Small paint shops, and the booth builders who supply them, order this product from a catalogue. They spray furniture, housings and frames in short runs, and can't find enough painters willing to stand in solvent mist. They need a six-axis spray painting arm that stands on the booth floor and carries an automatic gun along taught passes. Shop staff do the routine service with hand tools while the arm stands in place.

The drive cabinet is a separate product outside the booth. It supplies power, signals and clean dry air at 1 bar. Paint and gun air come up through the floor, inside the anchor pattern, in a 24 mm sleeve.

The maker is a small robot builder with a general machine shop. Tooling for the whole arm may cost 60,000 € at most, and two fitters share one hoist.

| Need | Target or limit |
|---|---|
| Reach, waist axis to tool mount | 1.5 m |
| Payload | 10 kg |
| Height reached 1.0 m from the waist axis, tool mount level | 1.6 m above the floor |
| Swing about the waist | at least ±150° |
| Gun speed in a pass | 1 m/s |
| Return to a taught path | within 1 mm |
| Supply to the motors | 220 V, 5 kW |
| Mass on the floor, without cabinet | at most 230 kg |
| Surroundings | 0 to 45 °C, IP65, solvent vapour (zone 1, IEC 60079 series) |
| Runaway of a main axis | brought to rest at full speed and payload (ISO 10218-1) |
| Tool mount | ISO 9409-1-40-4-M6 |
| Gun | clamps on a 16 mm rod |
| Floor | four M20 studs on a 420 mm square, pad 560 mm square |
| Volume | 300 a year |
| Cost to make | 11,000 € |

**Design reasoning**

**Vapour outside, ordinary motors inside**

The vapour decides more than the payload does. Six flameproof motors would cost a multiple of ordinary ones, and their thick cases would sit in the wrist, where each kilogram loads every joint behind it. At 11,000 € I can't afford them. I use ordinary servos with brakes and put them all in sealed housings, which are flushed with the cabinet's air and then held slightly above booth pressure. Every seam therefore needs a gasket, sealant or a shaft seal, and the links must be hollow and connected.

Air enters the base, runs to the wrist in a 6 mm pipe and returns through the housings and one airtight conduit. The volume is about 33 litres. A flow switch must prove 55 l/min for 3.5 minutes before power comes on; less the 4.7 l/min that only flushes the two plug hoods, that is 176 litres, or five changes. A pressure switch then guards the arm, and a relief valve limits it.

**Reach and height**

I set the shoulder 160 mm ahead of the waist axis, with 625 mm to the elbow. The forearm axis lies 95 mm above the elbow axis and runs 670 mm to the wrist centre; the tool mount is 104 mm further. Stretched, that is 160 + 625 + 677 + 104 = 1,566 mm.

The shoulder is 475 mm above the base's foot. For a level tool at 1.6 m height and 1.0 m out, the wrist centre would then lie 1,344 mm from the shoulder, and the arm has only 1,302. A taller iron base would cure that, but a welded pedestal does it with pipe and plate. Mine is 216 mm high and brings the distance down to 1,170 mm. Its 500 mm sole plate fits the pad and the four studs, and the paint sleeve comes up inside its column.

A hollow wrist would hide the sleeve. But 24 mm of sleeve beside 14 mm of cables needs a 38 mm passage, and the roll reducer I can fit has 29. The sleeve runs outside in loops, and the controller must keep roll and twist together within half a turn.

**What each joint has to carry**

I estimate 16 kg for the upper arm, 16 for the elbow with its drives and 12 for forearm and wrist, and take the payload's middle 100 mm beyond the mount. Stretched level, the shoulder holds (16 × 0.31 + 16 × 0.65 + 12 × 1.15 + 10 × 1.5) × 9.81 = 433 N m. A 2 kW motor of 6.4 N m through 121:1 gives 774 N m before losses, and the joint is rated at 600. The elbow holds about 152 N m against 200, from 750 W and the same ratio.

The waist's drive works against no weight, only inertia: about 65 kg m² stretched. Its 490 N m give 7.5 rad/s², so 1 m/s at full reach is stopped in under 0.1 s. The 1.5 kW motor stands beside the axis and drives a hollow reducer through a 21 to 79 tooth gear pair, about 122:1 in all. This leaves the centre free for a 29 mm harness. A coaxial motor would be simpler, but would send the harness round the outside of a joint that swings 330°.

Roll and bend each see 10 × 0.204 × 9.81 = 20 N m from the payload, against 60 and 34. Twist sees 10 N m with the payload 100 mm off its axis, against 16. Roll has 400 W through a 24 to 32 tooth belt and a 67:1 hollow reducer. Bend has 200 W through a 1:1 belt and an 80:1 strain wave unit, and twist has 150 W direct on 50:1. The six motors add up to 5.0 kW.

The reducers' own main bearings carry the links, helped at the bend joint by a ball bearing on a pivot in the fork's other cheek. At roll the static moment is about 115 N m; I estimate 350 in a hard stop, and the unit allows 550.

Planetary boxes would be cheaper at the big joints, but 5 arcminutes of play is 2.2 mm at 1.5 m. Cycloidal units with about 1 arcminute keep it near 0.4. The waist's open gears have 0.16 mm of play at 59 mm radius, which the reducer behind them divides by 32.5: 0.1 mm at the gun.

**Links that can be poured**

Die-casting dies for thirteen different castings would far exceed the tooling money, and milling hollow links from solid would waste most of the metal. Sand patterns suit 300 a year. They ask for 1.2° of draft, cores that can be supported and cleaned out, and 2.5 mm of stock on machined faces. Walls are 7 or 8 mm in the large links and 5 in the covers. The shoulder's peak 1,500 N m puts about 12 MPa into the upper arm's closed middle; the ends, which recesses cut open, are still to be worked out.

The base doesn't move, so it is cast iron, stiff and cheap. The castings above it are aluminium A356, in T6 temper where they carry load. Turntable and turret hold roughly 22 kg of castings; in iron they would add 37 kg and take the arm from 204 to 241 kg.

The rest follows from the general machine shop. Motor flanges, pulleys and tubes are turned; plates and sheet brackets are laser-cut, and the brackets bent; the pinion is hobbed and hardened, and its bore ground. Where a seal would wear a groove into cast aluminium, it runs on hardened stainless steel. Cover gaskets are 1.2 mm FKM sheet. One fork cover and one gasket serve both sides, and one small pulley serves in three places.

**Stopping a runaway**

At full speed the waist holds ½ × 65 × 2.62² = 223 J, the shoulder about 165 and the elbow about 60. All three have stops 3° past their ranges.

At the waist a lug meets a steel pin in a polyurethane sleeve. The peak 1,200 N m is 9.5 kN at 126 mm radius. With 40 mm of lever on the 25 mm shank, that is about 250 MPa, below the yield of S355. A full-speed blow is meant to bend the pin and spare the castings. The pin comes out through the connector opening, and the controller must keep the waist locked until someone has looked at it; nothing in the arm does. At shoulder and elbow a steel block runs between two polyurethane pads in a groove in the arm's hub.

**Cables that twist, and cables that mustn't**

The harness is clipped on both sides of the waist, 730 mm apart, so 165° is 226° a metre. Roll twists 500 mm by 180°, which is 360° a metre and needs torsion cable. At the bend joint there is no such length, so the twist motor's two leads lie in a flat coil of two turns that only winds and unwinds.

**Building and servicing it**

Turntable and turret are joined, take the waist's reducer from below and are lowered into the base, which is then bolted to the pedestal. Motors, upper arm, elbow and forearm follow; fork and wrist are built on the bench. Two M12 holes on top of the shoulder take eyebolts for the hoist. Grease plugs are reached from outside. The connector plate draws out 250 mm with the encoder batteries and the lower harness clip on it. Milled slots across each joint take a flat key for zeroing.

**Check against the brief**

- Reach: met, 1,566 mm.
- Payload: holding it is met at every joint by the sums above, on rated torques; what closed housings at 45 °C leave of these must be worked out, and how fast the arm can accelerate it is to be tested.
- Height: met; the level tool reaches about 1.76 m at 1.0 m out.
- Swing: met, ±165°.
- Gun speed: met for waist sweeps from 0.4 m radius outward; passes in other directions are to be tested. At top speed every joint but twist turns its motor faster than the rated 3,000 rpm, roll at 3,700, so the motor supplier must confirm this.
- Return to path: to be tested.
- Supply: 220 V is met. The motors' 5.0 kW is shaft power, so with losses a 5 kW supply is enough only while the joints don't all work at full load. The controller must cap their sum, and the load of a pass is to be tested.
- Mass: to be tested; the 204 kg are an estimate.
- IP65 and temperature: to be tested. FKM stands overspray and a wipe, but not soaking in ketone thinners, so buyers must be asked which thinners they clean with.
- Zone 1: to be tested. I lay the purge out after IEC 60079-2, but the two large connectors are ordinary ones in purged hoods, and a test house may ask for others; I must settle that with it before release.
- Runaway: to be tested, once the forces on pads, pin and castings are worked out with the motors still driving. The wrist axes have no stops and rely on the controller.
- Tool mount, gun rod, floor studs and pad: met, with four M6 on 40 mm, a 16 mm rod, 22 mm holes on 420 mm and a 500 mm sole.
- Service: met for grease at the three main joints, for batteries and for the waist stop. Shoulder and elbow pads need the arm taken off, but only a runaway strikes them, so that is a repair and not routine service. Both belts are tensioned under covers, but a new roll belt needs the air pipe drawn out of its shaft; how shop staff do that is to be worked out. The wrist's reducers have no grease ports, so I order all three greased for life, with a fill that has to last as long as the gears. Before release, their makers must confirm that for these speeds and 45 °C.
- Volume: to be tested. The processes suit 300 a year, but I haven't counted the two fitters' hours, and must before release.
- Cost and tooling: not costed; quotes for patterns, parts and hours must first be held against 60,000 € and 11,000 €. Sand castings, ordinary motors and shared parts serve it.

The coiled leads are rated to flex at a radius of six diameters, but at the coil's inner end they lie at 5.5, and their life is untested. They need a 44 mm collar on the 40 mm tube that they wind on, fitted after the pivot, whose bore is only 42 mm; or leads with a tighter rating.

design.py (build123d, millimetres) builds the pieces and their assembly, and ends with product, the parts list, where each made piece names the folder of its shop programs. Its other words: bodies: what moves as one, the first standing still; joins: how the copies of a body hold; joints: a tree, each at 0 in the pose drawn; couples: gears, screws, belts and cables; cables: drawn only; order: each copy with the way it comes from, and how far; show: about six seconds of the product at work; stands: false if it is held, hung or bolted down; mounted: what a wall, door or bench holds; in_place: wound, tied or threaded where it sits; yearly: how many are made in a year; spec: the ratings, loads, sizes and flows of such a product; drives: what moves each axis; tools: tool points with their payload; unit: two parts of one bought reducer or screw. Part 1 of 5:

FILE: design.py
"""Six-axis spray painting arm, 1.5 m reach, 10 kg payload, on its pedestal."""
import math
from functools import cache
from typing import NamedTuple

from build123d import *


# Each link has its own frame: x forward, y to the left, z up, with the upper arm upright and the forearm level.
SHOULDER_X, SHOULDER_Z = 160, 475
UPPER_ARM = 625
ELBOW_RISE = 95
FOREARM = 670
WRIST = 104
POSE = (16, 45, 26, 0, 42, 0)
RANGES = ((-165, 165), (-70, 95), (-80, 75), (-180, 180), (-120, 120), (-360, 360))

DRAFT = 1.2  # degrees, on all sand castings
SLOPE = math.tan(math.radians(DRAFT))
LEAD_IN, REAM_ROOM, DOWEL_SLOT, STOP_SLOT = 0.5, 1, 2, 0.6
EDGE_BREAK = 0.5  # on the cut edges of plates and large castings; covers and small pieces are tumbled
FIT, WIDE_FIT = 0.04, 0.16  # what a pilot is under its bore: bored, or milled (over 100, and in the upper arm)
PRESS, BEARING_PRESS, JOURNAL_PRESS, SLIDE, FLOAT = 0.08, 0.03, 0.01, 0.02, 0.3  # of a bearing, one ring is pressed and the other slides
GRINDING, STOCK = 0.15, 2.5  # left on a face that is ground, and on the machined faces of castings
GASKET, GASKET_SHEET, GASKET_LAND = 1, 1.2, 7  # as squeezed by 4 N m on the M5 screws and 2 on the M4, and as cut
COVER_WALL, COVER_BOSS, SCALLOP, SCALLOP_BOSS, FORK_COVER_BOSS = 5, 16, 20, 27, 13
SEAM_BOSS, SEAM_BOSS_L = 14, 20  # in turret and elbow, for the screws of their covers
SHEET, SHEET_BEND, THIN_SHEET, THIN_BEND = 4, 5, 1.5, 2

# Metric threads: pitch, tap drill, clearance hole, cap screw's head, its key
PITCH = {3: 0.5, 4: 0.7, 5: 0.8, 6: 1, 8: 1.25, 10: 1.5, 12: 1.75, 32: 1.5}
TAP_DRILL = {3: 2.5, 4: 3.3, 5: 4.2, 6: 5, 8: 6.8, 10: 8.5, 12: 10.2, 32: 30.5}
CLEARANCE = {3: 3.4, 4: 4.5, 5: 5.5, 6: 6.6, 8: 9, 10: 11, 12: 13.5}
HEAD = {3: 5.5, 4: 7, 5: 8.5, 6: 10, 8: 13, 10: 16, 12: 18}
KEY = {3: 2.5, 4: 3, 5: 4, 6: 5, 8: 6, 10: 8, 12: 10}
WASHERS = {4: (9, 4.3, 0.8), 5: (10, 5.3, 1), 8: (16, 8.4, 1.6), 10: (20, 10.5, 2)}  # ISO 7089
POINT, JIG_POINT = math.tan(math.radians(20)), math.tan(math.radians(31))  # of a 140 degree drill, and of one of 118
DOWEL, SMALL_DOWEL, CLOCK_PIN = (8, 16), (6, 14), (5, 20)  # diameter, length
ZERO_W, ZERO_DEPTH, ZERO_CORNER, J1_ZERO_ANGLE = 6, 2.5, 2.5, 24  # the slots by which the joints are zeroed

SOLE, SOLE_T, ANCHOR_PITCH, ANCHOR_D, DRAIN_D = 500, 20, 420, 22, 120
COLUMN_D, COLUMN_WALL, COLUMN_H, HOSE_HOLE = 273, 8, 178, (32, 90)
TOP_PLATE, TOP_PLATE_T = 384, 18
CLAMP_HOLES, CLAMP_HOLE, CLAMP_SINK = [(145, 145), (-145, -145)], 9, (18, 4)  # for the screws that hold it while it is faced
FOOT_RING, FOOT_GROOVE = (345, 4), (5, 3.1)  # the O-ring that shuts the base: bore, cord; its groove: width, depth
PEDESTAL = SOLE_T + COLUMN_H + TOP_PLATE_T

# Base
FOOT, FOOT_T, FOOT_CORNER, FOOT_HOLES = 376, 20, 46, (165, 125)
FOOT_DOWELS = [(145, -145), (-145, 145)]
DRUM_R, DRUM_H, BASE_WALL = 168, 238, 8
BOX_X, BOX_Y, BOX_H = -265, 78, 228
WINDOW_Y, WINDOW_Z, PLATE_Y, PLATE_Z = 56, (28, 210), 72, (12, 218)
DECK_UNDER, DECK_WEB, DECK_Z, DECK_HUB_R, RIB_T = 98, (102, 114), 118, 88, 8
DRUM_SEAL, TUBE_SEAL, TRACK_BORE = (280, 310, 15), (42, 52, 4), 272  # shaft, bore, width
J1_TUBE_D, J1_TUBE_WALL, J1_TUBE_SEAT, J1_TUBE_TOP = 42, 3, 41, 244
J1_BUSH_BORE, J1_BUSH_SEAT, J1_BUSH_LIP = 32, (37, 12), 4
BUSH_BARB, BARB_GROOVE, BARB_LEAD = (37.8, 2.5), (38, 4), (36.4, 2)  # diameter, length; it holds the acetal bush when the cold loosens its fit
PORT_COLUMNS, PORT_ROWS, PORT_BOSS, BOX_BOSS_Y = (-228, -185), (44, 84, 124), 28, 58  # in a pad on the box's left wall
TOP_PORT_X, TOP_PORT_PITCH = -215, 28  # four spare ports in its top
SOCKET_Y, SOCKET_Z, SOCKET_CUT = 28, 96, (35, 86)  # heavy-duty connectors, size 16 B
AIR_PIN, VENT_PINS, PILOT_PINS = (10, 34), [(-10, -34), (-10, -26)], [(-10, -8), (-10, 8)]  # in their inserts
HOOD_PIPE, VENT_D, HOOD_WALL = (4, 2.5), 3.5, 3  # the pipe that purges each plug's hood: diameter, bore
LEVER_H, LOCK_UP, LOCK_WASHER = 44, 3, (12, 4.3, 1.6)  # a washer to DIN 7349 between the plugs locks both levers
BOARD, BOARD_Z, BOARD_T, STANDOFF, BOARD_PLUG = (104, 48), 174, 1.6, 10, (35, -8)
STAY_Z, STAY_W, STAY_LEGS, STAY_REACH = 46, 20, (50, 126), 116  # on the connector plate, for the harness's lower clip

# Turntable and turret
FLANGE_R, RIM_Z, TURRET_Z, FLANGE_T, TURRET_CIRCLE = 180, 240, 256, 14, 324
DISH_R, DISH_Z, FLOOR_Z, SKIRT_R, PINION_WELL, MOTOR_BAY = 124, 236, 220, 114, (40, 185), (52, 14)
BODY_R, BODY_Y, TURRET_WALL = 150, 102, 8
PLINTH, PLINTH_Z, SIDE_HOLES, SIDE_PLUG, SIDE_BOSS_Y = 2, 368, [(-64, 284), (-90, 284), (-90, 315), (-90, 346)], (-64, 354), 84
REAR_HOLE_ANGLE, REAR_HOLE_Z, FLUTE_DEPTH = 170, 282, 4
ROOF_ANGLE, ROOF_UP, HOOD_UP, HOOD_FRONT, ROOF_Y = 26, 88, 42, -98, 90
BARREL_R, J2_FACE, J2_COVER_FACE, J2_COVER_WAIST, J2_COVER_END = 103, -106, 108, 164, 200
SHOULDER = [(SHOULDER_X, SHOULDER_Z, BARREL_R), (110, 342, 46)]
SHOULDER_END = [(SHOULDER_X, SHOULDER_Z - 8, 68), (112, 354, 20)]
PAD = [(-34, 272, 12), (42, 272, 12), (42, 314, 12), (14, 344, 12), (-34, 344, 12)]
PAD_Y, PAD_WALL, PORT, PORT_THREAD, PORT_SPOT = 126, 13, (4, 308), 32, 60
CAP_D, CAP_H = 58, 18
EYE_Y, EYE_SPOT, EYE_BOSS = (-60, 40), 30, (26, 32)  # for two M12 eyebolts; the right boss runs into the J2 wall, which feeds it

# Upper arm: rows of (height, half width, inner face, outer face, half width of the spine on that face)
ARM_PARTING, ARM_WALL, SPINE_H = -140, 7, 10
ARM_ROWS = [(0, 94, -112, -202, 64), (150, 80, -108, -203, 50), (320, 72, -100, -196, 35), (480, 72, -96, -186, 36), (UPPER_ARM, 80, -95, -175, 52)]
LOW_HUB_R, LOW_HUB_OUT, LOW_FLOOR = 105, -206, -186
TOP_HUB_R, TOP_HUB_OUT, TOP_FLOOR = 86, -178, -157
LOW_RECESS = [(0, 0, 82), (0, 124, 36)]
TOP_RECESS = [(0, UPPER_ARM - 102, 30), (0, UPPER_ARM, 66)]
NOTCH_ANGLE, NOTCH_R, NOTCH_FLOOR = -55, 22, -192
JOINT_GAP, ARM_PILOT = 3, 5

# Elbow
ELBOW_R, J3_FACE, J3_COVER_FACE, J3_COVER_END, J3_COVER_R = 86, -89, 72, 146, 75
ELBOW_Y, ELBOW_WALL, ELBOW_EDGE, ELBOW_FRONT = 68, 7, 20, 92
ELBOW_BOX = [(-92, 24, 24), (0, -30, 24), (ELBOW_FRONT - 24, 30, 24), (ELBOW_FRONT - 24, 190, 24), (-137, 190, 24)]
LID_Z, LID_TOP, LID_REAR, LID_TOP_Y, LID_STEP = 130, 184, -144, 56, 94
NOSE_R, NOSE_X, ELBOW_PORT, ELBOW_SPOT = 63, 183, (-25, 106), 42
ELBOW_RIB = (240, 5, 3)  # along the barrel: angle, radius, height
BACK_HOLE = (42, 10)  # in its back: from the middle, and up the face
PLUG_SHELF, CLIP_LEDGE = (-86, -62, -64, -22), (-140, -79, -27, -8)  # for the wrist's plugs and their cables' clip
SHELF_X, SHELF_EDGES, SHELF_Y, SHELF_Z, SHELF_T = (10, 48), (-30, 40), 60, 105, 18  # on each wall, for the J4 motor's bracket

# Forearm and wrist
TUBE_R, TUBE_WALL, COLLAR_R, COLLAR_X, COLLAR_T, COLLAR_PILOT = (46, 44), 6, 56, 395, 12, 84
FORK_R, FORK_Y, FORK_REAR, THROAT_X, CHEEK_Y, FORK_FLOOR, FORK_RIM, FORK_COVER_Y = 54, 66, 430, 560, 46, 54, 7, 89
FORK = [(FORK_REAR + 34, -FORK_R + 34, 34), (FOREARM, 0, FORK_R), (FORK_REAR + 34, FORK_R - 34, 34)]
FORK_CROWN = [(FORK_REAR + 56, -14, 26), (FOREARM, 0, FORK_R - 12), (FORK_REAR + 56, 14, 26)]
NECK_BORE = 64
WRIST_Y, WRIST_HUB_R, WRIST_R, WRIST_REAR, WRIST_FACE, WRIST_CAP_H = 44, 52, 43, -56, 62, 28
WRIST_NOSE_R, WRIST_NOSE = 45, (55, 90)
WRIST_BORE, WRIST_WALL = 58, (26, 34)
BEARING, PIVOT_BORE = (50, 65, 7), 42  # ball bearing 6810, also on the J1 centre gear
PIVOT_FLANGE, PIVOT_SINK = 92, (8, 4.5)  # its screws are sunk, so that its face is a smooth floor for the J6 leads' coil
J5_TUBE_D, J5_TUBE_WALL, J5_TUBE_END, J5_TUBE_FLANGE = 40, 2, 73, 8.5
MOTOR_CHANNEL, LEAD_NOTCH, TIE_HOLE = (42, 6.5), (22, 9), (5, 9.5)  # in that tube: width and depth; diameter, and from its end
POST, POST_AT = 45, (1.5, 25.5)  # its two posts stand off the middle, so that it fits one way only
LEAD_D, LEAD_BEND, COIL_TURNS, COIL_R, COIL_Y, COIL_TIE_ANGLE = 4, 14, 2, 41, 67, 140  # the J6 leads and their coil
FORK_HARNESS_D, FORK_CLIP_AT, PIPE_Y = 10, (575, 10), 79.5  # the clip for those leads and the purge pipe, which then passes over the coil
J4_SLEEVE_X, WEB_SEAT, WEB_RECESS = (159, 186), (24, 36.5), 2  # the faced ring under the J4 washers, and the cast recess inside it
J4_SEAL, J5_SEAL, J6_SEAL = (90, 115, 12), (50, 65, 7), (62, 80, 8)

# Tool flange to ISO 9409-1-40-4-M6
TOOL_D, TOOL_CIRCLE, TOOL_RECESS, TOOL_PIN, TOOL_BASE = 50, 40, (25, 6), 6, (63, 4)
BRACKET_Y, BRACKET_W, BRACKET_L, BRACKET_T, GUN_PIN = 36, 24, 125, 8, (16, 126)
SPIGOT, PIN_FLAT = (16, 5), (2, 20)  # the spigot's shank and height; the depth and length of the flat for the hose clip

HOSE_D, CONDUIT_D, PAINT_TUBE_D, GUN_PORTS, GUN_PORT_Z = 24, 28, 8, 14, 34
HARNESS_D, WRIST_HARNESS_D, PIPE_D, LOOP_Z, CLIP_W, CLIP_T = 29, 14, 6, 16, 15, 3

# Stops, 3 degrees past the ends of J1 to J3. At full speed with 10 kg they take 220, 165 and 60 J
OVERTRAVEL, STOP_X, STOP_Z, J1_STOP_R, J1_STOP_Z, J1_BUTTRESS = 3, -176, 178, (106, 133.5), 169, 8
STOP_FLANGE, STOP_PILOT, STOP_SHANK, STOP_NOSE = (84, 12), (50, 10), (25, 28), (20, 20)  # diameter, length
STOP_FLATS, STOP_ROOT, STOP_SLEEVE, STOP_SLEEVE_BORE = 54, 3, (26, STOP_NOSE[1]), STOP_NOSE[0] - 0.4
STOP_CIRCLE, STOP_SCREW_ANGLE, STOP_WALL = 68, 22, 30
PAD_CORNER, PAD_GAP = 8, 0.5  # at the lug, and to the outer wall of the groove

# Belt drives, HTD 5M
BELT_PITCH, BELT_W, BELT_BACK, PITCH_LINE = 5, 9, 1.6, 0.57
GROOVE_DEPTH, GROOVE_ROOT, GROOVE_FLARE, GROOVE_TIP = 2.16, 1.56, 7, 0.48  # the pulley groove H5M of ISO 13050
SMALL_TEETH, BIG_TEETH, PULLEY_L, PULLEY_RIM, PULLEY_FLANGE, PULLEY_UP = 24, 32, 12, 42, 1.5, 12
J4_MOTOR_AT, J5_CENTRES = (44, 16, ELBOW_RISE + 49.6), 177.5
BIG_PULLEY_X, BIG_HUB = 57, (54, 10)
BRIDGE_T, BRIDGE_REAR, BRIDGE_Y, BRIDGE_ARCH, BRIDGE_HALF, BRIDGE_FILLET = 8, 12, (-54, 57), (-17, 34), 31, 6.5  # the J4 motor's bracket

# J1 spur stage
MODULE, PINION_TEETH, CENTRE_TEETH, BACKLASH, PINION_W = 1.5, 21, 79, 0.08, 18
J1_CENTRES = MODULE * (PINION_TEETH + CENTRE_TEETH) / 2


# ---------------------------------------------------------------- planes, outlines and features

def side(y, x=0, z=0):
    """The plane at y, seen from the right: its x is x, its y is z, and it looks toward -y."""
    return Plane((x, y, z), (1, 0, 0), (0, -1, 0))


def left(y, x=0, z=0):
    """The plane at y that looks toward +y: its y is -z."""
    return Plane((x, y, z), (1, 0, 0), (0, 1, 0))


def across(x, y=0, z=0):
    """The plane at x that looks forward: its x is y, its y is z."""
    return Plane((x, y, z), (0, 1, 0), (1, 0, 0))


def level(z, x=0, y=0):
    return Plane((x, y, z), (1, 0, 0), (0, 0, 1))


def back(plane):
    """The plane turned over about its x."""
    return Plane(plane.origin, plane.x_dir, -plane.z_dir)


def spin(plane, angle):
    return Plane(plane.location * Rot(0, 0, angle))


def spot(plane, x, y):
    return Plane(plane.location * Pos(x, y))


def polar(r, angle, x=0, y=0):
    return (x + r * math.cos(math.radians(angle)), y + r * math.sin(math.radians(angle)))


def ring(count, circle, start=0):
    return [polar(circle / 2, start + 360 * k / count) for k in range(count)]


def paired(points):
    """The points and their mirror images across x."""
    return [(x, y * s) for x, y in points for s in (1, -1)]


def radial(plane, angle, r, h):
    """The plane that looks away from that plane's normal, r from it and h along it; its x lies along the normal."""
    ray = spin(plane, angle)
    return Plane(ray.from_local_coords((r, 0, h)), ray.z_dir, ray.x_dir)


def corners(x, y):
    return paired([(x, y), (-x, y)])


def oblong(x0, x1, y0, y1, r):
    return [(x0 + r, y0 + r, r), (x1 - r, y0 + r, r), (x1 - r, y1 - r, r), (x0 + r, y1 - r, r)]


def hull(circles, inset=0):
    """The face inside a taut band round circles (x, y, r), which are listed anticlockwise."""
    if len(circles) == 1:
        return Face(Wire.make_circle(circles[0][2] - inset, level(0, *circles[0][:2])))
    ways = [math.degrees(math.atan2(v - y, u - x) - math.acos((r - s) / math.hypot(u - x, v - y))) for (x, y, r), (u, v, s) in zip(circles, [*circles[1:], circles[0]])]
    arcs = [[polar(r - inset, ways[k - 1] + t * ((ways[k] - ways[k - 1]) % 360), x, y) for t in (0, 0.5, 1)] for k, (x, y, r) in enumerate(circles)]
    return Face(Wire([edge for k, arc in enumerate(arcs) for edge in (Edge.make_line(arcs[k - 1][2], arc[0]), Edge.make_three_point_arc(*arc))]))


def sector(inner, outer, start, end):
    """The face of a ring between two angles."""
    arcs = [[polar(r, start + t * (end - start)) for t in (0, 0.5, 1)] for r in (inner, outer)]
    return Face(Wire([*[Edge.make_three_point_arc(*arc) for arc in arcs], *[Edge.make_line(arcs[0][k], arcs[1][k]) for k in (0, 2)]]))


def swell(plane, circles, *levels):
    """A solid of that outline, through levels of (height over the plane, inset)."""
    return Solid.make_loft([plane.offset(h) * hull(circles, inset).outer_wire() for h, inset in levels], ruled=True)


def drawn(circles, y0, y1, inset=0, parting=0):
    """A solid of that side outline from y0 to y1, drafted both ways from the parting."""
    return swell(side(0), circles, *[(-y, inset + SLOPE * abs(y - parting)) for y in sorted({y0, y1, min(max(parting, y0), y1)})])


def bevelled(profile):
    """The corners (radius, height) of a profile, in which a third number is a chamfer."""
    points = []
    for k, (r, h, *chamfer_size) in enumerate(profile):
        for s, g, *_ in (profile[k - 1], profile[(k + 1) % len(profile)]) if chamfer_size else ():
            t = chamfer_size[0] / math.hypot(s - r, g - h)
            points.append((r + (s - r) * t, h + (g - h) * t))
        if not chamfer_size:
            points.append((r, h))
    return points


def half_section(profile, plane=Plane.XY):
    return Face(Wire.make_polygon([plane.from_local_coords((r, 0, h)) for r, h in bevelled(profile)]))


def spun(plane, profile):
    """The solid of a profile about the plane's normal."""
    return Solid.revolve(half_section(profile, plane), 360, Axis(plane.origin, plane.z_dir))


def rod(plane, d, start, end):
    return Solid.make_cylinder(d / 2, abs(end - start), plane.offset(min(start, end)))


def block(x0, x1, y0, y1, z0, z1, plane=Plane.XY):
    return Solid.make_box(abs(x1 - x0), abs(y1 - y0), abs(z1 - z0), spot(plane, min(x0, x1), min(y0, y1)).offset(min(z0, z1)))


def cut(*solids):
    add(list(solids), mode=Mode.SUBTRACT)


def edges_in(part, plane):
    return [e for e in part.edges() if all(abs(plane.to_local_coords(e @ t).Z) < 1e-3 for t in (0, 0.4, 1))]


def eased(solid, radius, *planes):
    """The solid with its edges in those planes rounded."""
    return solid.fillet(radius, [e for plane in planes for e in edges_in(solid, plane)])


def rim_in(part, plane):
    """The outline of the part's largest face in that plane."""
    faces = [face for face in part.faces().filter_by(GeomType.PLANE) if len(edges_in(face, plane)) == len(face.edges())]
    return max(faces, key=lambda face: face.area).outer_wire()


def break_rims(builder, *planes):
    chamfer([edge for plane in planes for edge in rim_in(builder.part, plane).edges()], EDGE_BREAK)


def blend(builder, solid, radius):
    """Adds the solid, with a fillet where it meets the part."""
    before = builder.part
    add(solid)
    fillet(new_edges(before, solid, combined=builder.part), radius)


class Seat(NamedTuple):
    """A machined bore with a lead-in."""
    plane: Plane
    d: float
    depth: float

    def solid(self):
        r = self.d / 2
        return spun(self.plane, [(0, 0), (r + LEAD_IN, 0), (r, -LEAD_IN), (r, -self.depth), (0, -self.depth)])


class ZeroSlot(NamedTuple):
    """A key slot in the face that the plane looks out of, from its origin along its x."""
    plane: Plane
    length: float
    depth: float = ZERO_DEPTH

    def solid(self):
        return swell(self.plane, oblong(0, self.length, -ZERO_W / 2, ZERO_W / 2, ZERO_CORNER), (-self.depth, 0), (1, 0))


class Bolts(NamedTuple):
    """A set of screws. The plane is the tapped face and looks toward the heads, which bear at grip above it."""
    plane: Plane
    points: list
    size: int
    grip: float
    length: float
    through: float = 0  # the wall's thickness, where the thread runs right through
    sink: tuple = ()  # counterbore: diameter, depth
    fine: float = 0  # the pitch, if it isn't the coarse one

    def on(self, plane):
        return self._replace(plane=Plane(plane.location * self.plane.location))

    def within(self, plane):
        return self._replace(plane=Plane(plane.location.inverse() * self.plane.location))

    @property
    def spots(self):
        return [spot(self.plane, *p) for p in self.points]

    @property
    def pitch(self):
        return self.fine or PITCH[self.size]

    @property
    def core(self):
        return self.size - self.fine if self.fine else TAP_DRILL[self.size]

    @property
    def thread(self):
        return self.through or math.ceil(self.length - self.grip + 1.5 * self.pitch)

    @property
    def drilled(self):
        return self.thread + math.ceil(2 * self.pitch)


def pipe_port(plane, wall, size=10, pitch=1):
    """A fine thread through a wall, for a taper plug or fitting to DIN 158."""
    return Bolts(plane, [(0, 0)], size, 0, 8, wall, fine=pitch)


def tapped_holes(*sets):
    for b in sets:
        r, core = b.size / 2, b.core / 2
        blind = [(core, -b.thread), (core, -b.drilled), (0, -b.drilled - core * POINT)]
        cut(*[spun(at, [(0, 0), (r, 0), (r, -b.thread), *([(0, -b.thread)] if b.through else blind)]) for at in b.spots])


def mouths(*sets):
    """The countersinks of tapped holes that stay open."""
    return [Seat(at, b.size, 1) for b in sets for at in b.spots]


def drilled_holes(*seats):
    for plane, d, depth in seats:
        cut(spun(plane, [(0, 1), (d / 2, 1), (d / 2, -depth), (0, -depth - d / 2 * JIG_POINT)]))


def clearance_holes(*sets):
    for b in sets:
        r = CLEARANCE[b.size] / 2
        top = [(b.sink[0] / 2, b.grip), (b.sink[0] / 2, b.grip + b.sink[1]), (0, b.grip + b.sink[1])] if b.sink else [(0, b.grip)]
        cut(*[spun(at, [(0, 0), (r, 0), (r, b.grip), *top]) for at in b.spots])


def bores(*seats):
    for seat in seats:
        cut(seat.solid())


def reamed_holes(*seats):
    for seat in seats:
        r, drilled = seat.d / 2 - 0.1, seat.depth + REAM_ROOM
        cut(seat.solid(), spun(seat.plane, [(0, -1), (r, -1), (r, -drilled), (0, -drilled - r * POINT)]))


def slot_plane(one, other):
    """At the second dowel's hole, with its x away from the first."""
    return Plane(other.plane.origin, other.plane.origin - one.plane.origin, other.plane.z_dir)


def dowel_slot(seats, length=DOWEL_SLOT):
    """Draws the second dowel's hole out toward the first."""
    seat = seats[1]
    with BuildSketch(slot_plane(*seats), mode=Mode.PRIVATE) as slot:
        SlotCenterToCenter(length, seat.d)
    return Solid.extrude(slot.sketch.face(), -seat.plane.z_dir * seat.depth)


def bosses(bolts, d, start, end, taper=0):
    """A boss round each screw, between those heights over the tapped face."""
    return [spun(at, [(0, start), (d / 2, start), (d / 2 + taper * abs(end - start), end), (0, end)]) for at in bolts.spots]


# ---------------------------------------------------------------- the joints

class Servo(NamedTuple):
    """AC servo motor with brake and encoder: its face is z = 0, its shaft points to +z, its plugs lie toward +x."""
    frame: int
    pilot: int
    circle: int
    size: int
    flange: int
    shaft: int
    shoulder: float
    reach: float
    key: tuple  # width, length
    stack: int
    brake: int
    encoder: int
    plug: int
    grams: int
    label: str
    rear: bool = False  # its plugs stand on its rear end

    @property
    def holes(self):
        return ring(4, self.circle, 45)

    @property
    def plugs(self):
        """Middles of the power plug and of the encoder plug."""
        if self.rear:
            return [(0, way * (self.plug + 1), -self.stack - self.brake - self.encoder - self.plug) for way in (-1, 1)]
        return [((self.frame + self.plug) / 2, 0, -self.stack - z) for z in (self.brake / 2, self.brake + self.encoder / 2)]


J1_SERVO = Servo(100, 95, 115, 8, 10, 16, 22.5, 40, (5, 16), 108, 38, 32, 10, 5900, "1.5 kW 4.8 N m 3000 rpm, 100 frame, 24 V brake 8 N m")
J2_SERVO = J1_SERVO._replace(shaft=19, shoulder=4, reach=45, key=(6, 32), stack=130, grams=6900, label="2 kW 6.4 N m 3000 rpm, 100 frame, 24 V brake 8 N m")
J3_SERVO = Servo(80, 70, 90, 6, 8, 19, 4, 35, (6, 25), 85, 35, 27, 8, 3100, "750 W 2.4 N m 3000 rpm, 80 frame, 24 V brake 3.2 N m")
J4_SERVO = Servo(60, 50, 70, 4, 8, 14, PULLEY_UP, 23.5, (5, 10), 78, 32, 25, 7, 1700, "400 W 1.27 N m 3000 rpm, 60 frame, 24 V brake 1.5 N m")
J5_SERVO = J4_SERVO._replace(stack=52, grams=1300, label="200 W 0.64 N m 3000 rpm, 60 frame, 24 V brake 1.5 N m")
J6_SERVO = Servo(40, 30, 46, 4, 5, 8, 4, 25, (3, 10), 58, 28, 22, 6, 700, "150 W 0.48 N m 3000 rpm, 40 frame, 24 V brake 0.5 N m", True)
SERVO_PILOT = 3


class Cycloid(NamedTuple):
    """Cycloidal reducer on its motor flange: z = 0 is the housing's face, and z runs toward the upper arm."""
    servo: Servo
    seat: int  # the housing's bore
    wall: int  # and its depth
    motor_z: int
    rear: tuple  # the case's pilot: diameter, start
    flange: tuple  # diameter, start, end
    body: tuple  # diameter, end
    carrier: tuple  # diameter, end
    dust_seal: tuple
    case: Bolts
    output: Bolts
    motor: Bolts
    end: Bolts
    outlet: tuple  # the way out for old grease: its angle, the radius at which it leaves the reducer, and its z
    stop: Bolts  # the four case screws that also hold the stop block
    stop_angle: int  # half of the block
    dowel: tuple  # under each end of the block
    groove: int  # the z of its floor, in the arm's hub
    pad: tuple  # angle, height, length of its screw


def nearest_four(points):
    return [*points[:2], *points[-2:]]


J2 = Cycloid(J2_SERVO, 150, 24, -30, (140, -6), (180, 8, 26), (150, 54), (130, 64), (180, 200, 15),
             Bolts(level(0), ring(16, 166, 11.25), 8, 26, 40), Bolts(level(64), ring(12, 104, 15), 10, 15, 35, sink=(22, 3)),
             Bolts(back(level(-30)), J2_SERVO.holes, 8, 10, 25), Bolts(level(15), [(0, 0)], 6, 41, 50),
             (-67.5, 58, -12), Bolts(level(0), nearest_four(ring(16, 166, 11.25)), 8, 48, 60), 51, DOWEL, 70, (21, 32, 40))
J3 = Cycloid(J3_SERVO, 112, 22, -26, (104, -4), (140, 6, 21), (114, 45), (96, 54), (140, 160, 13),
             Bolts(level(0), ring(12, 128, 15), 6, 21, 35), Bolts(level(54), ring(9, 72), 8, 13, 30, sink=(20, 3)),
             Bolts(back(level(-26)), J3_SERVO.holes, 6, 8, 20), Bolts(level(9), [(0, 0)], 6, 37, 45),
             (-60, 42, -11), Bolts(level(0), nearest_four(ring(12, 128, 15)), 6, 39, 50), 67, SMALL_DOWEL, 59, (18, 28, 35))
INPUT_SEAL, GREASE_WAY, PAD_SCREW_IN = (30, 47, 7), 6, 7
J2_ON_TURRET, J2_ON_ARM = side(J2_FACE, SHOULDER_X, SHOULDER_Z), side(J2_FACE)
J3_ON_ELBOW, J3_ON_ARM = side(J3_FACE), side(J3_FACE, 0, UPPER_ARM)
# The angles in each hub at which the block meets a pad, the lower first
J2_STRIKES = [end + way * (J2.stop_angle + OVERTRAVEL) for end, way in zip(RANGES[1], (-1, 1))]
J3_STRIKES = [-end + way * (J3.stop_angle + OVERTRAVEL) for end, way in zip(RANGES[2][::-1], (-1, 1))]


def on_barrel(at, r, angle, z, parting=0):
    """A place on a drafted barrel round a reducer."""
    return radial(at, angle, r - SLOPE * abs(at.offset(z).origin.Y - parting), z)


J2_OUTLET, J3_OUTLET = (pipe_port(on_barrel(at, r + 0.2, *j.outlet[::2]), r - j.seat / 2) for j, at, r in ((J2, J2_ON_TURRET, BARREL_R), (J3, J3_ON_ELBOW, ELBOW_R)))

# J1: hollow cycloidal reducer, its carrier on the base's deck
J1_CARRIER_D, J1_BORE, J1_CASE_D, J1_FLANGE, J1_TOP = 150, 48, 182, (222, 150, 165), 186
J1_MOTOR = back(level(DISH_Z, -J1_CENTRES))
FOOT_BOLTS = Bolts(level(0), corners(*FOOT_HOLES) + corners(*FOOT_HOLES[::-1]), 12, FOOT_T - 1, 35, TOP_PLATE_T, (22, 6))
J1_OUTPUT = Bolts(back(level(DECK_Z)), ring(9, 114), 10, DECK_Z - DECK_UNDER, 40)
J1_CASE = Bolts(back(level(J1_FLANGE[2])), ring(12, 208, 15), 8, 15, 30)
J1_MOTOR_BOLTS = Bolts(level(DISH_Z, -J1_CENTRES), J1_SERVO.holes, 8, 10, 25, DISH_Z - FLOOR_Z)
PINION_SCREW = Bolts(level(J1_SERVO.reach), [(0, 0)], 5, 2, 12)
TURRET_BOLTS = Bolts(level(TURRET_Z), paired([polar(TURRET_CIRCLE / 2, a) for a in (65, 90, 115)]), 8, 10, 25, TURRET_Z - RIM_Z, (16, 8))
TURRET_UNDER_BOLTS = Bolts(back(level(TURRET_Z)), paired([polar(TURRET_CIRCLE / 2, a) for a in (12, 36, 144, 168)]), 8, 7.5, 20, FLANGE_T, (16, 8.5))
TURRET_DOWELS = [polar(TURRET_CIRCLE / 2, a) for a in (0, 180)]
# Fresh grease is piped from the box to the deck, rises through the reducer, and is piped from the turntable to the turret's side
J1_INLET = pipe_port(spin(back(level(DECK_UNDER, *polar(32, 140))), -140), DECK_Z - DECK_UNDER)
J1_VENT = pipe_port(spin(level(DISH_Z, 10, -70), 180), DISH_Z - FLOOR_Z)
SIDE_FACE = side(-BODY_Y - PLINTH)
J1_OUTLET = pipe_port(spot(SIDE_FACE, *SIDE_PLUG), BODY_Y + PLINTH - SIDE_BOSS_Y)
SIDE_BOLTS = Bolts(SIDE_FACE, SIDE_HOLES, 8, 0, 10)  # for the user's fittings
REAR_BOLTS = [Bolts(radial(level(0), way * REAR_HOLE_ANGLE, BODY_R + PLINTH, REAR_HOLE_Z), [(0, 0)], 6, 0, 8) for way in (1, -1)]
EYEBOLTS = Bolts(level(SHOULDER_Z + BARREL_R - 3, SHOULDER_X), [(0, y) for y in EYE_Y], 12, 0, 20)


def box_port(column, row, *thread):
    x, z = PORT_COLUMNS[column], PORT_ROWS[row]
    y = BOX_Y - SLOPE * (z - PORT_BOSS / 4)
    return pipe_port(left(y, x, z), y - BOX_BOSS_Y, *thread)


def inner_end(port):
    return back(port.plane.offset(-port.through))


AIR_PORT, GREASE_PORT, SWITCH_PORT = (box_port(*place) for place in ((0, 0), (1, 1), (1, 2)))
RELIEF_PORT, VALVE_PORT, LOOP_PORT = (box_port(*place, 16, 1.5) for place in ((1, 0), (0, 1), (0, 2)))
WALL_PORTS = [AIR_PORT, GREASE_PORT, SWITCH_PORT, RELIEF_PORT, VALVE_PORT, LOOP_PORT]
TOP_PORTS = pipe_port(level(BOX_H, TOP_PORT_X), BASE_WALL)._replace(points=paired([(0, k * TOP_PORT_PITCH) for k in (0.5, 1.5)]))
STOP_AT = back(across(STOP_X, 0, STOP_Z))
STOP_BOLTS = Bolts(level(0), corners(*polar(STOP_CIRCLE / 2, STOP_SCREW_ANGLE)), 8, STOP_FLANGE[1], 25)

REAR_FACE = back(across(BOX_X))  # its x is y, its y is -z
PLATE_BOLTS = Bolts(REAR_FACE, [(y, -z) for y in (-64, 64) for z in (22, 115, 208)], 5, GASKET + SHEET, 16)
PLATE_FACE = REAR_FACE.offset(GASKET + SHEET)
SOCKETS = [spot(PLATE_FACE, y, -SOCKET_Z) for y in (-SOCKET_Y, SOCKET_Y)]
SOCKET_BOLTS = Bolts(level(0), corners(16, 51.5), 4, 6, 10, SHEET)
LOCK_SCREW = Bolts(PLATE_FACE, [(0, -SOCKET_Z - LOCK_UP)], 4, LEVER_H + LOCK_WASHER[2], 50, SHEET)
SPACER, SPOT_D, TIE_SCREW = 25, 16, Bolts(level(0), [(0, 0)], 6, 3, 10)
STUD = Bolts(level(0), [(0, 0)], 6, 0, 8)
BASE_EARTH = Bolts(spin(back(level(DECK_UNDER + 1, -70)), 180), [(0, 0)], 6, 1, 10)
BOARD_HOLES = corners(BOARD[0] / 2 - 4, BOARD[1] / 2 - 4)
CELLS, CELL_PEGS, PEG_D = paired([(12, 10)]), [(-2.75, -6), (-49.25, 6)], 2.6  # two AA cell holders, from their plus ends
STANDOFFS = Bolts(across(BOX_X - GASKET, 0, BOARD_Z), BOARD_HOLES, 3, 0, 4, SHEET)
BOARD_BOLTS = Bolts(STANDOFFS.plane.offset(STANDOFF), BOARD_HOLES, 3, BOARD_T, 6)

ROOF = level(SHOULDER_Z, SHOULDER_X).rotated((0, -ROOF_ANGLE, 0))
HOOD_SEAM = ROOF.offset(HOOD_UP)
HOOD_BOLTS = Bolts(HOOD_SEAM, paired([(-296, 69), (-160, 93.5)]), 5, 10, 20, sink=(SCALLOP, 40))
SHOULDER_BOLTS = Bolts(left(J2_COVER_FACE), [(x, -z) for x, z in [*[polar(89, a, *SHOULDER[0][:2]) for a in (150, 50, -40)], polar(32, -70, *SHOULDER[1][:2])]],
                       5, 53, 65, sink=(SCALLOP, 40))
PORTS = [Bolts(face(way * (PAD_Y - 1), *PORT), [(0, 0)], PORT_THREAD, 0, 10, PAD_WALL - 1) for face, way in ((side, -1), (left, 1))]
ARM_GREASE = [pipe_port(side(floor, 0, z), j.output.grip + 1 - CLAMP_SINK[1]) for j, floor, z in ((J2, LOW_FLOOR, 0), (J3, TOP_FLOOR, UPPER_ARM))]
ARM_EARTH = BASE_EARTH._replace(plane=spin(side(LOW_FLOOR + 1, 22, 78), 90), through=J2_FACE - J2.groove - LOW_FLOOR - 1)
TURRET_EARTH = BASE_EARTH._replace(plane=side(1 - PAD_Y, 41, 279), through=PAD_WALL - 1)
CONDUIT_TIE_SCREWS = [TIE_SCREW.on(side(floor, *place))._replace(through=face - j.groove - floor)
                      for j, face, floor, place in ((J2, J2_FACE, LOW_FLOOR, (-4, 84)), (J3, J3_FACE, TOP_FLOOR, (20, 555)))]

ELBOW_COVER_BOLTS = Bolts(left(J3_COVER_FACE), ring(3, 146, 25), 5, 53, 65, sink=(SCALLOP, 25))
LID_BOLTS = Bolts(level(LID_Z), paired([(-108, 58), (64, 58)]), 5, 24, 35, sink=(12, 32))
HOSE_STUD = STUD._replace(plane=side(-ELBOW_Y + 1, -98, 92), through=10)
BACK_ANGLE = 90 + math.degrees(math.atan2(ELBOW_BOX[-1][1] - ELBOW_BOX[0][1], ELBOW_BOX[-1][0] - ELBOW_BOX[0][0]))
BACK_BOLTS = Bolts(radial(side(0, *ELBOW_BOX[0][:2]), BACK_ANGLE, ELBOW_BOX[0][2] - SLOPE * (BACK_HOLE[0] - 3), 0),
                   [(way * BACK_HOLE[0], BACK_HOLE[1]) for way in (1, -1)], 5, 0, 6)  # for the user's fittings
ELBOW_GLAND = Bolts(side(-ELBOW_Y + 1, *ELBOW_PORT), [(0, 0)], PORT_THREAD, 0, 10, 10)


def clip_eye(plane, d):
    """The middle of a P-clip's loop, looking along it; the clip's tab lies on that plane."""
    return Plane(plane.location * side(0, d / 2 + CLIP_T + CLIP_W / 2, d / 2 + CLIP_T).location)


def under_clip(eye, d):
    """The plane of a P-clip's tab, from that of its loop."""
    return Plane(eye.location * clip_eye(Plane.XY, d).location.inverse())


# The harness is clamped on both sides of J1, and the wrist's cables on both sides of J4. Both of the harness's clips are opened and shut outside the robot:
# the lower comes out with the connector plate, and the upper with its bracket, whose two screws look up through the hood's opening.
STAY_AT = Plane((BOX_X - GASKET, 0, STAY_Z), (0, 0, -1), (1, 0, 0))
STAY_BOLTS = Bolts(level(0), [(-18, 0), (-40, 0)], 4, SHEET, 8, SHEET)
BASE_CLIP = spin(level(STAY_Z, STAY_AT.origin.X + STAY_REACH), -90)
TURRET_CLIP = under_clip(spin(level(268), 180), HARNESS_D)
ANGLE_AT, ANGLE_W, ANGLE_LEGS = spin(level(DISH_Z, TURRET_CLIP.origin.X, TURRET_CLIP.origin.Y + SHEET), -90), 24, (44, 42)
ANGLE_BOLTS = Bolts(level(0), [(-18, 0), (-34, 0)], 5, SHEET, 12)
WRIST_CLIP = under_clip(across(-88, 0, ELBOW_RISE), WRIST_HARNESS_D)
PLUGS_AT, PLUGS_W, PLUGS_LEGS, PLUG_CUT = level(LID_Z, PLUG_SHELF[1], -35), 35, (24, 38), (10, 14)
PLUG_PLACES = [(z, y) for z in (15, 29) for y in (-8.5, 8.5)]
PLUG_BOLTS = Bolts(level(0), paired([(-14, 7)]), 5, THIN_SHEET, 10, 10)

# J4: hollow cycloidal reducer, size 110, in the elbow's nose. Its own main bearings carry the forearm: 350 N m in a hard stop, of 550 allowed.
# Heights are x in the elbow's frame
J4_AXIS = across(0, 0, ELBOW_RISE)
J4_REAR, J4_FLANGE, J4_OUT, J4_SHAFT, J4_ROOM = (90, 105), (110, 125, 157), (84, 162), (38, 29), 111
J4_TUBE_D, J4_TUBE_WALL, J4_TUBE_SEAT, J4_TUBE_END = 26, 2, 25, 52
J4_CASE = Bolts(level(J4_FLANGE[1]), ring(12, 102, 15), 4, J4_FLANGE[2] - J4_FLANGE[1], 40)
J4_OUTPUT = Bolts(level(J4_OUT[1]), ring(8, 60), 5, 14, 25)
COLLAR_BOLTS = Bolts(back(level(COLLAR_X)), ring(8, 101, 22.5), 5, COLLAR_T, 25)
COLLAR_DOWEL, COLLAR_SLOT = (0, 49.5), 0.6  # the pilot centres the fork, and the dowel only clocks it, in a radial slot
J4_MOTOR = across(*J4_MOTOR_AT)
BELT_MOTOR_BOLTS = Bolts(back(level(0)), J4_SERVO.holes, J4_SERVO.size, J4_SERVO.flange, 12, SHEET)
J4_MOTOR_BOLTS = BELT_MOTOR_BOLTS._replace(length=16, through=BRIDGE_T)
J4_BRACKET_BOLTS = Bolts(level(SHELF_Z), [(20, -42), (36, -42), (28, 52)], 5, BRIDGE_T + 1, 20)
PULLEY_SCREW = Bolts(level(J4_SERVO.reach), [(0, 0)], 5, 2, 12)
BIG_PULLEY_SCREWS = [Bolts(Plane((*polar(BIG_HUB[0] / 2, a), PULLEY_L - 1 + BIG_HUB[1] / 2), (0, 0, 1), (*polar(1, a), 0)), [(0, 0)], 4, 0, 8, 8.5) for a in (0, 90)]

# J5: flat strain wave unit, size 20, in the left cheek; heights are y
J5_AXIS = left(0, FOREARM)
J5_FLANGE, J5_PILOT, J5_OUT = (90, FORK_FLOOR, 63), (72, 47), (68, WRIST_WALL[1])
J5_CASE = Bolts(level(FORK_FLOOR), ring(8, 82, 22.5), 4, 9, 16, FORK_FLOOR - CHEEK_Y)
PIVOT_BOLTS = J5_CASE._replace(points=ring(4, 82, 45), grip=5, length=12, sink=PIVOT_SINK)
J5_OUTPUT = Bolts(back(level(WRIST_WALL[1])), ring(8, 50, 22.5), 4, WRIST_WALL[1] - WRIST_WALL[0], 16)
TUBE_POSTS = Bolts(side(WRIST_WALL[0]), paired([POST_AT]), 3, 0, 6, J5_OUTPUT.grip)
J5_TUBE_FOOT = POST - WRIST_WALL[0]
J5_TUBE_BOLTS = Bolts(level(J5_TUBE_FOOT), TUBE_POSTS.points, 3, 5, 10, sink=(6.5, 3.5))
FORK_CLIP_SCREW = TIE_SCREW.on(spin(side(-FORK_FLOOR, *FORK_CLIP_AT), 90))._replace(through=FORK_FLOOR - CHEEK_Y)
J5_MOTOR = left(FORK_FLOOR, FOREARM - J5_CENTRES)
J5_PLATE_BOLTS = Bolts(J5_MOTOR, corners(40, 18), 4, SHEET + 0.8, 12, FORK_FLOOR - CHEEK_Y)
FORK_COVER_BOLTS = Bolts(left(FORK_Y), paired([(x, 47) for x in (470, 555, 640)]), 4, 8, 16, sink=(8, 16))
J4_SLOT, J5_SLOT = 6, 5  # the J4 motor slides across, 3 for each 1 of its centres, which go from 51.3 to 53.1

# J6: strain wave unit, size 17, on the wrist's face; heights are from that face
J6_AXIS = across(WRIST_FACE)
J6_SEAT, J6_MOTOR_Z, J6_FLANGE, J6_OUT = 60, -10, (79, 3, 15), (62, 28)
J6_CASE = Bolts(level(0), ring(6, 71, 30), 4, 15, 25)
J6_MOTOR_BOLTS = Bolts(back(level(J6_MOTOR_Z)), J6_SERVO.holes, 4, 5, 12)
J6_END = Bolts(level(J6_MOTOR_Z + J6_SERVO.reach), [(0, 0)], 3, 2, 8)
J6_OUTPUT = Bolts(level(J6_OUT[1]), ring(8, 56, 22.5), 3, TOOL_BASE[1], 10)
WRIST_CAP_BOLTS = Bolts(level(0), ring(4, 71, 45), 4, 12, 20, sink=(8, 18))
WRIST_CAP_AT = back(across(WRIST_REAR))
TOOL_BOLTS = Bolts(level(WRIST - WRIST_FACE), ring(4, TOOL_CIRCLE, 45), 6, BRACKET_T, 16)
TOOL_FACE = across(WRIST)
GUN_Z, GUN_AXIS = -40, 24  # along its pin, and from the pin to the needle
GUN_SCREW = Bolts(back(across(-14)), [(0, 0)], 6, 3.95, 10, 6.5)

GUN_PIN_SCREW = Bolts(Plane((BRACKET_Y, 0, BRACKET_L), (0, 1, 0), (1, 0, 0)), [(0, 0)], 8, BRACKET_T, 20)
GUN_CLIP_SCREW = TIE_SCREW.on(radial(level(0), 0, GUN_PIN[0] / 2 - PIN_FLAT[0], PIN_FLAT[1] / 2 - GUN_PIN[1]))._replace(through=GUN_PIN[0] - PIN_FLAT[0])

# Zero slots, a pair across each joint, milled in one plane through its axis: only with the joint at 0 does a flat gauge key, 6 thick, go into both.
# Their flanks hold it square, so that 0.05 of play is 0.02 degrees on J1, and 0.03 on J2 and J3
J1_ZERO = spin(level(0), J1_ZERO_ANGLE)
ZEROS = {
    "Base": [ZeroSlot(spot(J1_ZERO.offset(DRUM_H), DRUM_SEAL[1] / 2 - ZERO_W, 0), 22)],
    "Turntable": [ZeroSlot(spot(back(J1_ZERO.offset(RIM_Z)), DRUM_SEAL[1] / 2 - ZERO_CORNER, 0), 34)],
    "Turret": [ZeroSlot(spot(J2_ON_TURRET, J2.flange[0] / 2 + 1, 0), 17)],
    "Upper arm": [ZeroSlot(spot(back(at.offset(JOINT_GAP)), j.dust_seal[1] / 2 - ZERO_W, 0), 18) for j, at in ((J2, J2_ON_ARM), (J3, J3_ON_ARM))],
    "Elbow": [ZeroSlot(spot(J3_ON_ELBOW, J3.flange[0] / 2 + 1, 0), 20), ZeroSlot(radial(J4_AXIS, 0, NOSE_R, NOSE_X - 20), 32)],
    "Forearm tube": [ZeroSlot(radial(level(0), 0, TUBE_R[0], J4_SLEEVE_X[1] + 2), 16)],
    "Fork": [ZeroSlot(radial(J5_AXIS, -90, FORK_R, CHEEK_Y - ZERO_W), 22)],
    "Wrist body": [ZeroSlot(spot(spin(left(WRIST_Y), -90), WRIST_HUB_R - 10, 0), 17, 2 * ZERO_DEPTH), ZeroSlot(radial(across(0), 0, WRIST_NOSE_R, WRIST_NOSE[1] - 20), 32)],
    "Tool flange": [ZeroSlot(level(J6_OUT[1] + TOOL_BASE[1], TOOL_D / 2 + LEAD_IN), 12)]}


# ---------------------------------------------------------------- pedestal

def foot_outline(size, r=20):
    a, b = size / 2 - r, size / 2 - FOOT_CORNER - 8
    return [(x, y, r) for x, y in ((a, -b), (a, b), (b, a), (-b, a), (-a, b), (-a, -b), (-b, -a), (b, -a))]


ANCHORS = corners(ANCHOR_PITCH / 2, ANCHOR_PITCH / 2)
ANCHOR_HOLES = [Seat(level(SOLE_T, *p), ANCHOR_D, SOLE_T) for p in ANCHORS]


def sole_outline():
    with BuildSketch() as outline:
        RectangleRounded(SOLE, SOLE, 15)
        Circle(DRAIN_D / 2, mode=Mode.SUBTRACT)
    return outline.face()


def make_sole_plate():
    with BuildPart() as plate:
        extrude(sole_outline(), SOLE_T)
        chamfer([edge for z in (0, SOLE_T) for edge in edges_in(plate.part, level(z))], EDGE_BREAK)
        bores(*ANCHOR_HOLES)
    return plate.part


def make_column():
    with BuildPart() as column:
        with BuildSketch():
            Circle(COLUMN_D / 2)
            Circle(COLUMN_D / 2 - COLUMN_WALL, mode=Mode.SUBTRACT)
        extrude(amount=COLUMN_H)
        cut(rod(across(0, 0, HOSE_HOLE[1]), HOSE_HOLE[0], -COLUMN_D, 0))
    return column.part


FOOT_RING_R, PLATE_DOWEL_HOLES = sum(FOOT_RING) / 2, [Seat(level(TOP_PLATE_T, *p), DOWEL[0], TOP_PLATE_T) for p in FOOT_DOWELS]
PLATE_MOUTHS = [Seat(back(level(0, *p)), d, 1) for points, d in ((FOOT_BOLTS.points, FOOT_BOLTS.size), (FOOT_DOWELS, DOWEL[0]), (CLAMP_HOLES, CLAMP_HOLE)) for p in points]


def ring_groove(face, r, width, depth):
    cut(spun(face, [(r - width / 2, 0), (r + width / 2, 0), (r + width / 2, -depth), (r - width / 2, -depth)]))


def make_top_plate():
    with BuildPart() as plate:
        extrude(hull(foot_outline(TOP_PLATE)), TOP_PLATE_T)
        break_rims(plate, level(0), level(TOP_PLATE_T))
        tapped_holes(FOOT_BOLTS.on(level(TOP_PLATE_T)))
        bores(*PLATE_DOWEL_HOLES, *PLATE_MOUTHS)
        drilled_holes(*[Seat(level(TOP_PLATE_T, *p), *size) for p in CLAMP_HOLES for size in (CLAMP_SINK, (CLAMP_HOLE, TOP_PLATE_T))])
        ring_groove(level(TOP_PLATE_T), FOOT_RING_R, *FOOT_GROOVE)
    return plate.part


# ---------------------------------------------------------------- base

BASE_BOX = oblong(BOX_X - 18, -100, -BOX_Y, BOX_Y, 12)
BASE_WINDOW = oblong(-WINDOW_Y, WINDOW_Y, -WINDOW_Z[1], -WINDOW_Z[0], 10)
DRUM_SEAT = Seat(level(DRUM_H), DRUM_SEAL[1], DRUM_SEAL[2])
CARRIER_SEAT = Seat(level(DECK_Z + 4), J1_CARRIER_D, 4)
J1_TUBE_BORE = Seat(level(DECK_Z), J1_TUBE_SEAT, DECK_Z - DECK_UNDER)
FOOT_DOWEL_HOLES = [Seat(back(level(0, *p)), DOWEL[0], FOOT_T) for p in FOOT_DOWELS]
STOP_BORE = Seat(STOP_AT, STOP_PILOT[0], STOP_WALL)
# The pad for the six ports runs into the window's post, through which it is fed as it freezes
PORT_PAD = oblong(BOX_X, PORT_COLUMNS[-1] + PORT_BOSS / 2, PORT_ROWS[0] - PORT_BOSS / 2, PORT_ROWS[-1] + PORT_BOSS / 2, PORT_BOSS / 2)
STOP_BOSS = oblong(-STOP_FLANGE[0] / 2 - 3, STOP_FLANGE[0] / 2 + 3, -STOP_FLATS / 2 - 2, STOP_FLATS / 2 + 2, 12)


@cache
def base_skin():
    """Foot, drum and connector box, before the box's rear is faced."""
    with BuildPart() as base:
        add(spun(level(0), [(0, 0), (DRUM_R, 0), (DRUM_R - SLOPE * DRUM_H, DRUM_H), (0, DRUM_H)]))
        blend(base, eased(swell(level(0), BASE_BOX, (0, 0), (BOX_H, SLOPE * BOX_H)), 6, level(BOX_H)), 8)
        blend(base, eased(swell(level(0), foot_outline(FOOT), (0, 0), (FOOT_T, 0.8)), 3, level(FOOT_T)), 6)
    return base.part


@cache
def base_well():
    """The room above the deck, in which the J1 reducer turns."""
    top = DRUM_SEAL[1] / 2 - 2.5
    with BuildPart() as well:
        revolve(half_section([(0, DECK_Z + 4), (DECK_HUB_R, DECK_Z + 4), (DECK_HUB_R + 6, DECK_WEB[1]), (top - 3, DECK_WEB[1], 4), (top, DRUM_H + 3), (0, DRUM_H + 3)]), Axis.Z)
    return well.part


@cache
def base_room():
    """The room under the deck and in the box."""
    inner = DRUM_R - BASE_WALL
    with BuildPart() as box:
        add(eased(swell(level(0), oblong(BOX_X + 16, -100, -BOX_Y + BASE_WALL, BOX_Y - BASE_WALL, 12), (BASE_WALL, 0), (BOX_H - BASE_WALL, SLOPE * BOX_H)),
                  4, level(BASE_WALL), level(BOX_H - BASE_WALL)))
        cut(rod(level(0), 2 * inner + 6, DECK_WEB[0] - 6, DRUM_H), swell(side(BOX_BOSS_Y), PORT_PAD, (BOX_BOSS_Y - BOX_Y, 0), (0, 0)))
        cut(swell(STOP_AT, STOP_BOSS, (-25, 0), (0, 0)))
    with BuildPart() as room:
        revolve(half_section([(0, -3), (inner, -3), (inner - 2, DECK_WEB[0], 4), (DECK_HUB_R, DECK_WEB[0]), (DECK_HUB_R - 12, DECK_UNDER), (0, DECK_UNDER)]), Axis.Z)
        for angle in (0, 60, 120, 240, 300):
            rib = half_section([(DECK_HUB_R - 2, DECK_WEB[0] + 1), (inner + 2, DECK_WEB[0] + 1), (inner + 2, 50), (DECK_HUB_R - 2, DECK_UNDER)], spin(level(0), angle))
            extrude(rib, RIB_T / 2, both=True, mode=Mode.SUBTRACT)
        add(box.part)
        add(swell(REAR_FACE, BASE_WINDOW, (-30, 0), (20, 0)))
    return room.part


@cache
def base_faced():
    with BuildPart() as base:
        add(base_skin())
        cut(block(BOX_X, BOX_X - 30, -100, 100, -1, DRUM_H))
    return base.part


def make_base():
    with BuildPart() as base:
        add(base_faced())
        break_rims(base, level(0), level(DRUM_H), REAR_FACE)
        cut(base_room(), base_well())
        bores(DRUM_SEAT, CARRIER_SEAT, J1_TUBE_BORE, *FOOT_DOWEL_HOLES, *ZEROS["Base"])
        cut(dowel_slot(FOOT_DOWEL_HOLES), rod(STOP_AT, STOP_BORE.d, -STOP_BORE.depth, 0))
        clearance_holes(FOOT_BOLTS, J1_OUTPUT)
        cut(port_spot(BASE_EARTH, SPOT_D))
        tapped_holes(PLATE_BOLTS, BASE_EARTH, J1_INLET, *WALL_PORTS, TOP_PORTS, STOP_BOLTS.on(STOP_AT))
    return base.part


PLATE = oblong(-PLATE_Y, PLATE_Y, -PLATE_Z[1], -PLATE_Z[0], 8)


def make_connector_plate():
    with BuildPart() as plate:
        with BuildSketch(level(GASKET)):
            add(hull(PLATE))
            with Locations((-SOCKET_Y, -SOCKET_Z), (SOCKET_Y, -SOCKET_Z)):
                RectangleRounded(*SOCKET_CUT, 3, mode=Mode.SUBTRACT)
        extrude(amount=SHEET)
        clearance_holes(PLATE_BOLTS.within(REAR_FACE))
        tapped_holes(*[SOCKET_BOLTS.on(at).within(REAR_FACE) for at in SOCKETS], STANDOFFS.within(REAR_FACE), STAY_BOLTS.on(STAY_AT).within(REAR_FACE))
        tapped_holes(LOCK_SCREW.within(REAR_FACE))
    return plate.part


def gasket(outer, inner, points, size):
    """A flat gasket between two outlines, with an ear round each screw."""
    with BuildPart() as sheet:
        with BuildSketch():
            add(outer)
            add(inner, mode=Mode.SUBTRACT)
            with Locations(*points):
                Circle(CLEARANCE[size] / 2 + 4)
            add(outer, mode=Mode.INTERSECT)
            with Locations(*points):
                Circle(CLEARANCE[size] / 2, mode=Mode.SUBTRACT)
        extrude(amount=GASKET_SHEET)
    return sheet.part


def make_plate_gasket():
    return gasket(hull(PLATE), hull(BASE_WINDOW), PLATE_BOLTS.points, 5)


def make_battery_board():
    with BuildPart() as board:
        with BuildSketch():
            Rectangle(*BOARD)
            with Locations(*BOARD_HOLES):
                Circle(1.6, mode=Mode.SUBTRACT)
            with Locations(*CELLS), Locations(*CELL_PEGS):
                Circle(PEG_D / 2, mode=Mode.SUBTRACT)
        extrude(amount=BOARD_T)
    return board.part


def cable_tube(d, wall, seat, seat_length, length):
    """The profile of a cable guide, whose lower end is pressed in up to its shoulder."""
    inner, pressed = d / 2 - wall, (seat + PRESS) / 2
    return [(inner, 0, 0.5), (pressed, 0, 0.5), (pressed, seat_length), (d / 2, seat_length), (d / 2, length, 0.7), (inner, length, 0.7)]


def with_bush_seats(profile, d, depth):
    inner, length, _ = profile[-1]
    return [(d / 2, 0, 0.5), *profile[1:-1], (d / 2, length, 0.5), (d / 2, length - depth), (inner, length - depth), (inner, depth), (d / 2, depth)]


J1_TUBE = with_bush_seats(cable_tube(J1_TUBE_D, J1_TUBE_WALL, J1_TUBE_SEAT, DECK_Z - DECK_UNDER, J1_TUBE_TOP - DECK_UNDER), *J1_BUSH_SEAT)
J4_TUBE = cable_tube(J4_TUBE_D, J4_TUBE_WALL, J4_TUBE_SEAT, J4_OUTPUT.grip - WEB_RECESS, J4_OUT[1] + J4_OUTPUT.grip - WEB_RECESS - J4_TUBE_END)
BUSH_END, BUSH_NECK = 1 - J1_BUSH_SEAT[1], J1_BUSH_SEAT[0] + PRESS
J1_BUSH = [(J1_BUSH_BORE / 2, BUSH_END, 1), (BARB_LEAD[0] / 2, BUSH_END), (BUSH_BARB[0] / 2, BUSH_END + BARB_LEAD[1]), (BUSH_BARB[0] / 2, 0),
           (J1_TUBE_SEAT / 2 - 0.5, 0), (J1_TUBE_SEAT / 2 - 0.5, J1_BUSH_LIP), (J1_BUSH_BORE / 2, J1_BUSH_LIP)]
BUSH_MOUTH = 3


def make_j1_cable_tube():
    with BuildPart() as tube:
        revolve(half_section(J1_TUBE), Axis.Z)
        cut(*[rod(end.offset(-J1_BUSH_SEAT[1]), BARB_GROOVE[0], 0, BARB_GROOVE[1]) for end in (back(level(0)), level(J1_TUBE_TOP - DECK_UNDER))])
    return tube.part


def make_j1_cable_bush():
    """In each end of the tube: it keeps the harness off the steel."""
    with BuildPart() as bush:
        revolve(half_section(J1_BUSH), Axis.Z)
        ring_groove(level(0), BUSH_NECK / 2 + 1, 2, -BUSH_END - BUSH_BARB[1])
        fillet(min(edges_in(bush.part, level(J1_BUSH_LIP)), key=lambda e: e.length), BUSH_MOUTH)
    return bush.part


STOP_STEP = -STOP_PILOT[1] - STOP_SHANK[1]
STOP_TIP = STOP_STEP - STOP_NOSE[1]
STOP_PIN = [(0, STOP_TIP), (STOP_NOSE[0] / 2, STOP_TIP, 1), (STOP_NOSE[0] / 2, STOP_STEP), (STOP_SHANK[0] / 2, STOP_STEP), (STOP_SHANK[0] / 2, -STOP_PILOT[1]),
            ((STOP_PILOT[0] - FIT) / 2, -STOP_PILOT[1], LEAD_IN), ((STOP_PILOT[0] - FIT) / 2, 0), (STOP_FLANGE[0] / 2, 0), (STOP_FLANGE[0] / 2, STOP_FLANGE[1], LEAD_IN), (0, STOP_FLANGE[1])]


def make_j1_stop_pin():
    with BuildPart() as pin:
        revolve(half_section(STOP_PIN), Axis.Z)
        fillet(min(edges_in(pin.part, level(-STOP_PILOT[1])), key=lambda e: e.length), STOP_ROOT)
        Box(2 * STOP_FLANGE[0], STOP_FLATS, -2 * STOP_TIP, mode=Mode.INTERSECT)
        clearance_holes(STOP_BOLTS)
    return pin.part


def make_j1_stop_pad():
    """A sleeve, stretched onto the stop pin."""
    return washer(STOP_SLEEVE[0], STOP_SLEEVE_BORE, STOP_SLEEVE[1])


# ---------------------------------------------------------------- turntable and turret

SKIRT_SEAT = Seat(back(level(J1_FLANGE[2])), J1_CASE_D, J1_TOP - J1_FLANGE[2] + 3)
GEAR_BEARING_SEAT = Seat(back(level(FLOOR_Z)), BEARING[1] + SLIDE, BEARING[2] + FLOAT)
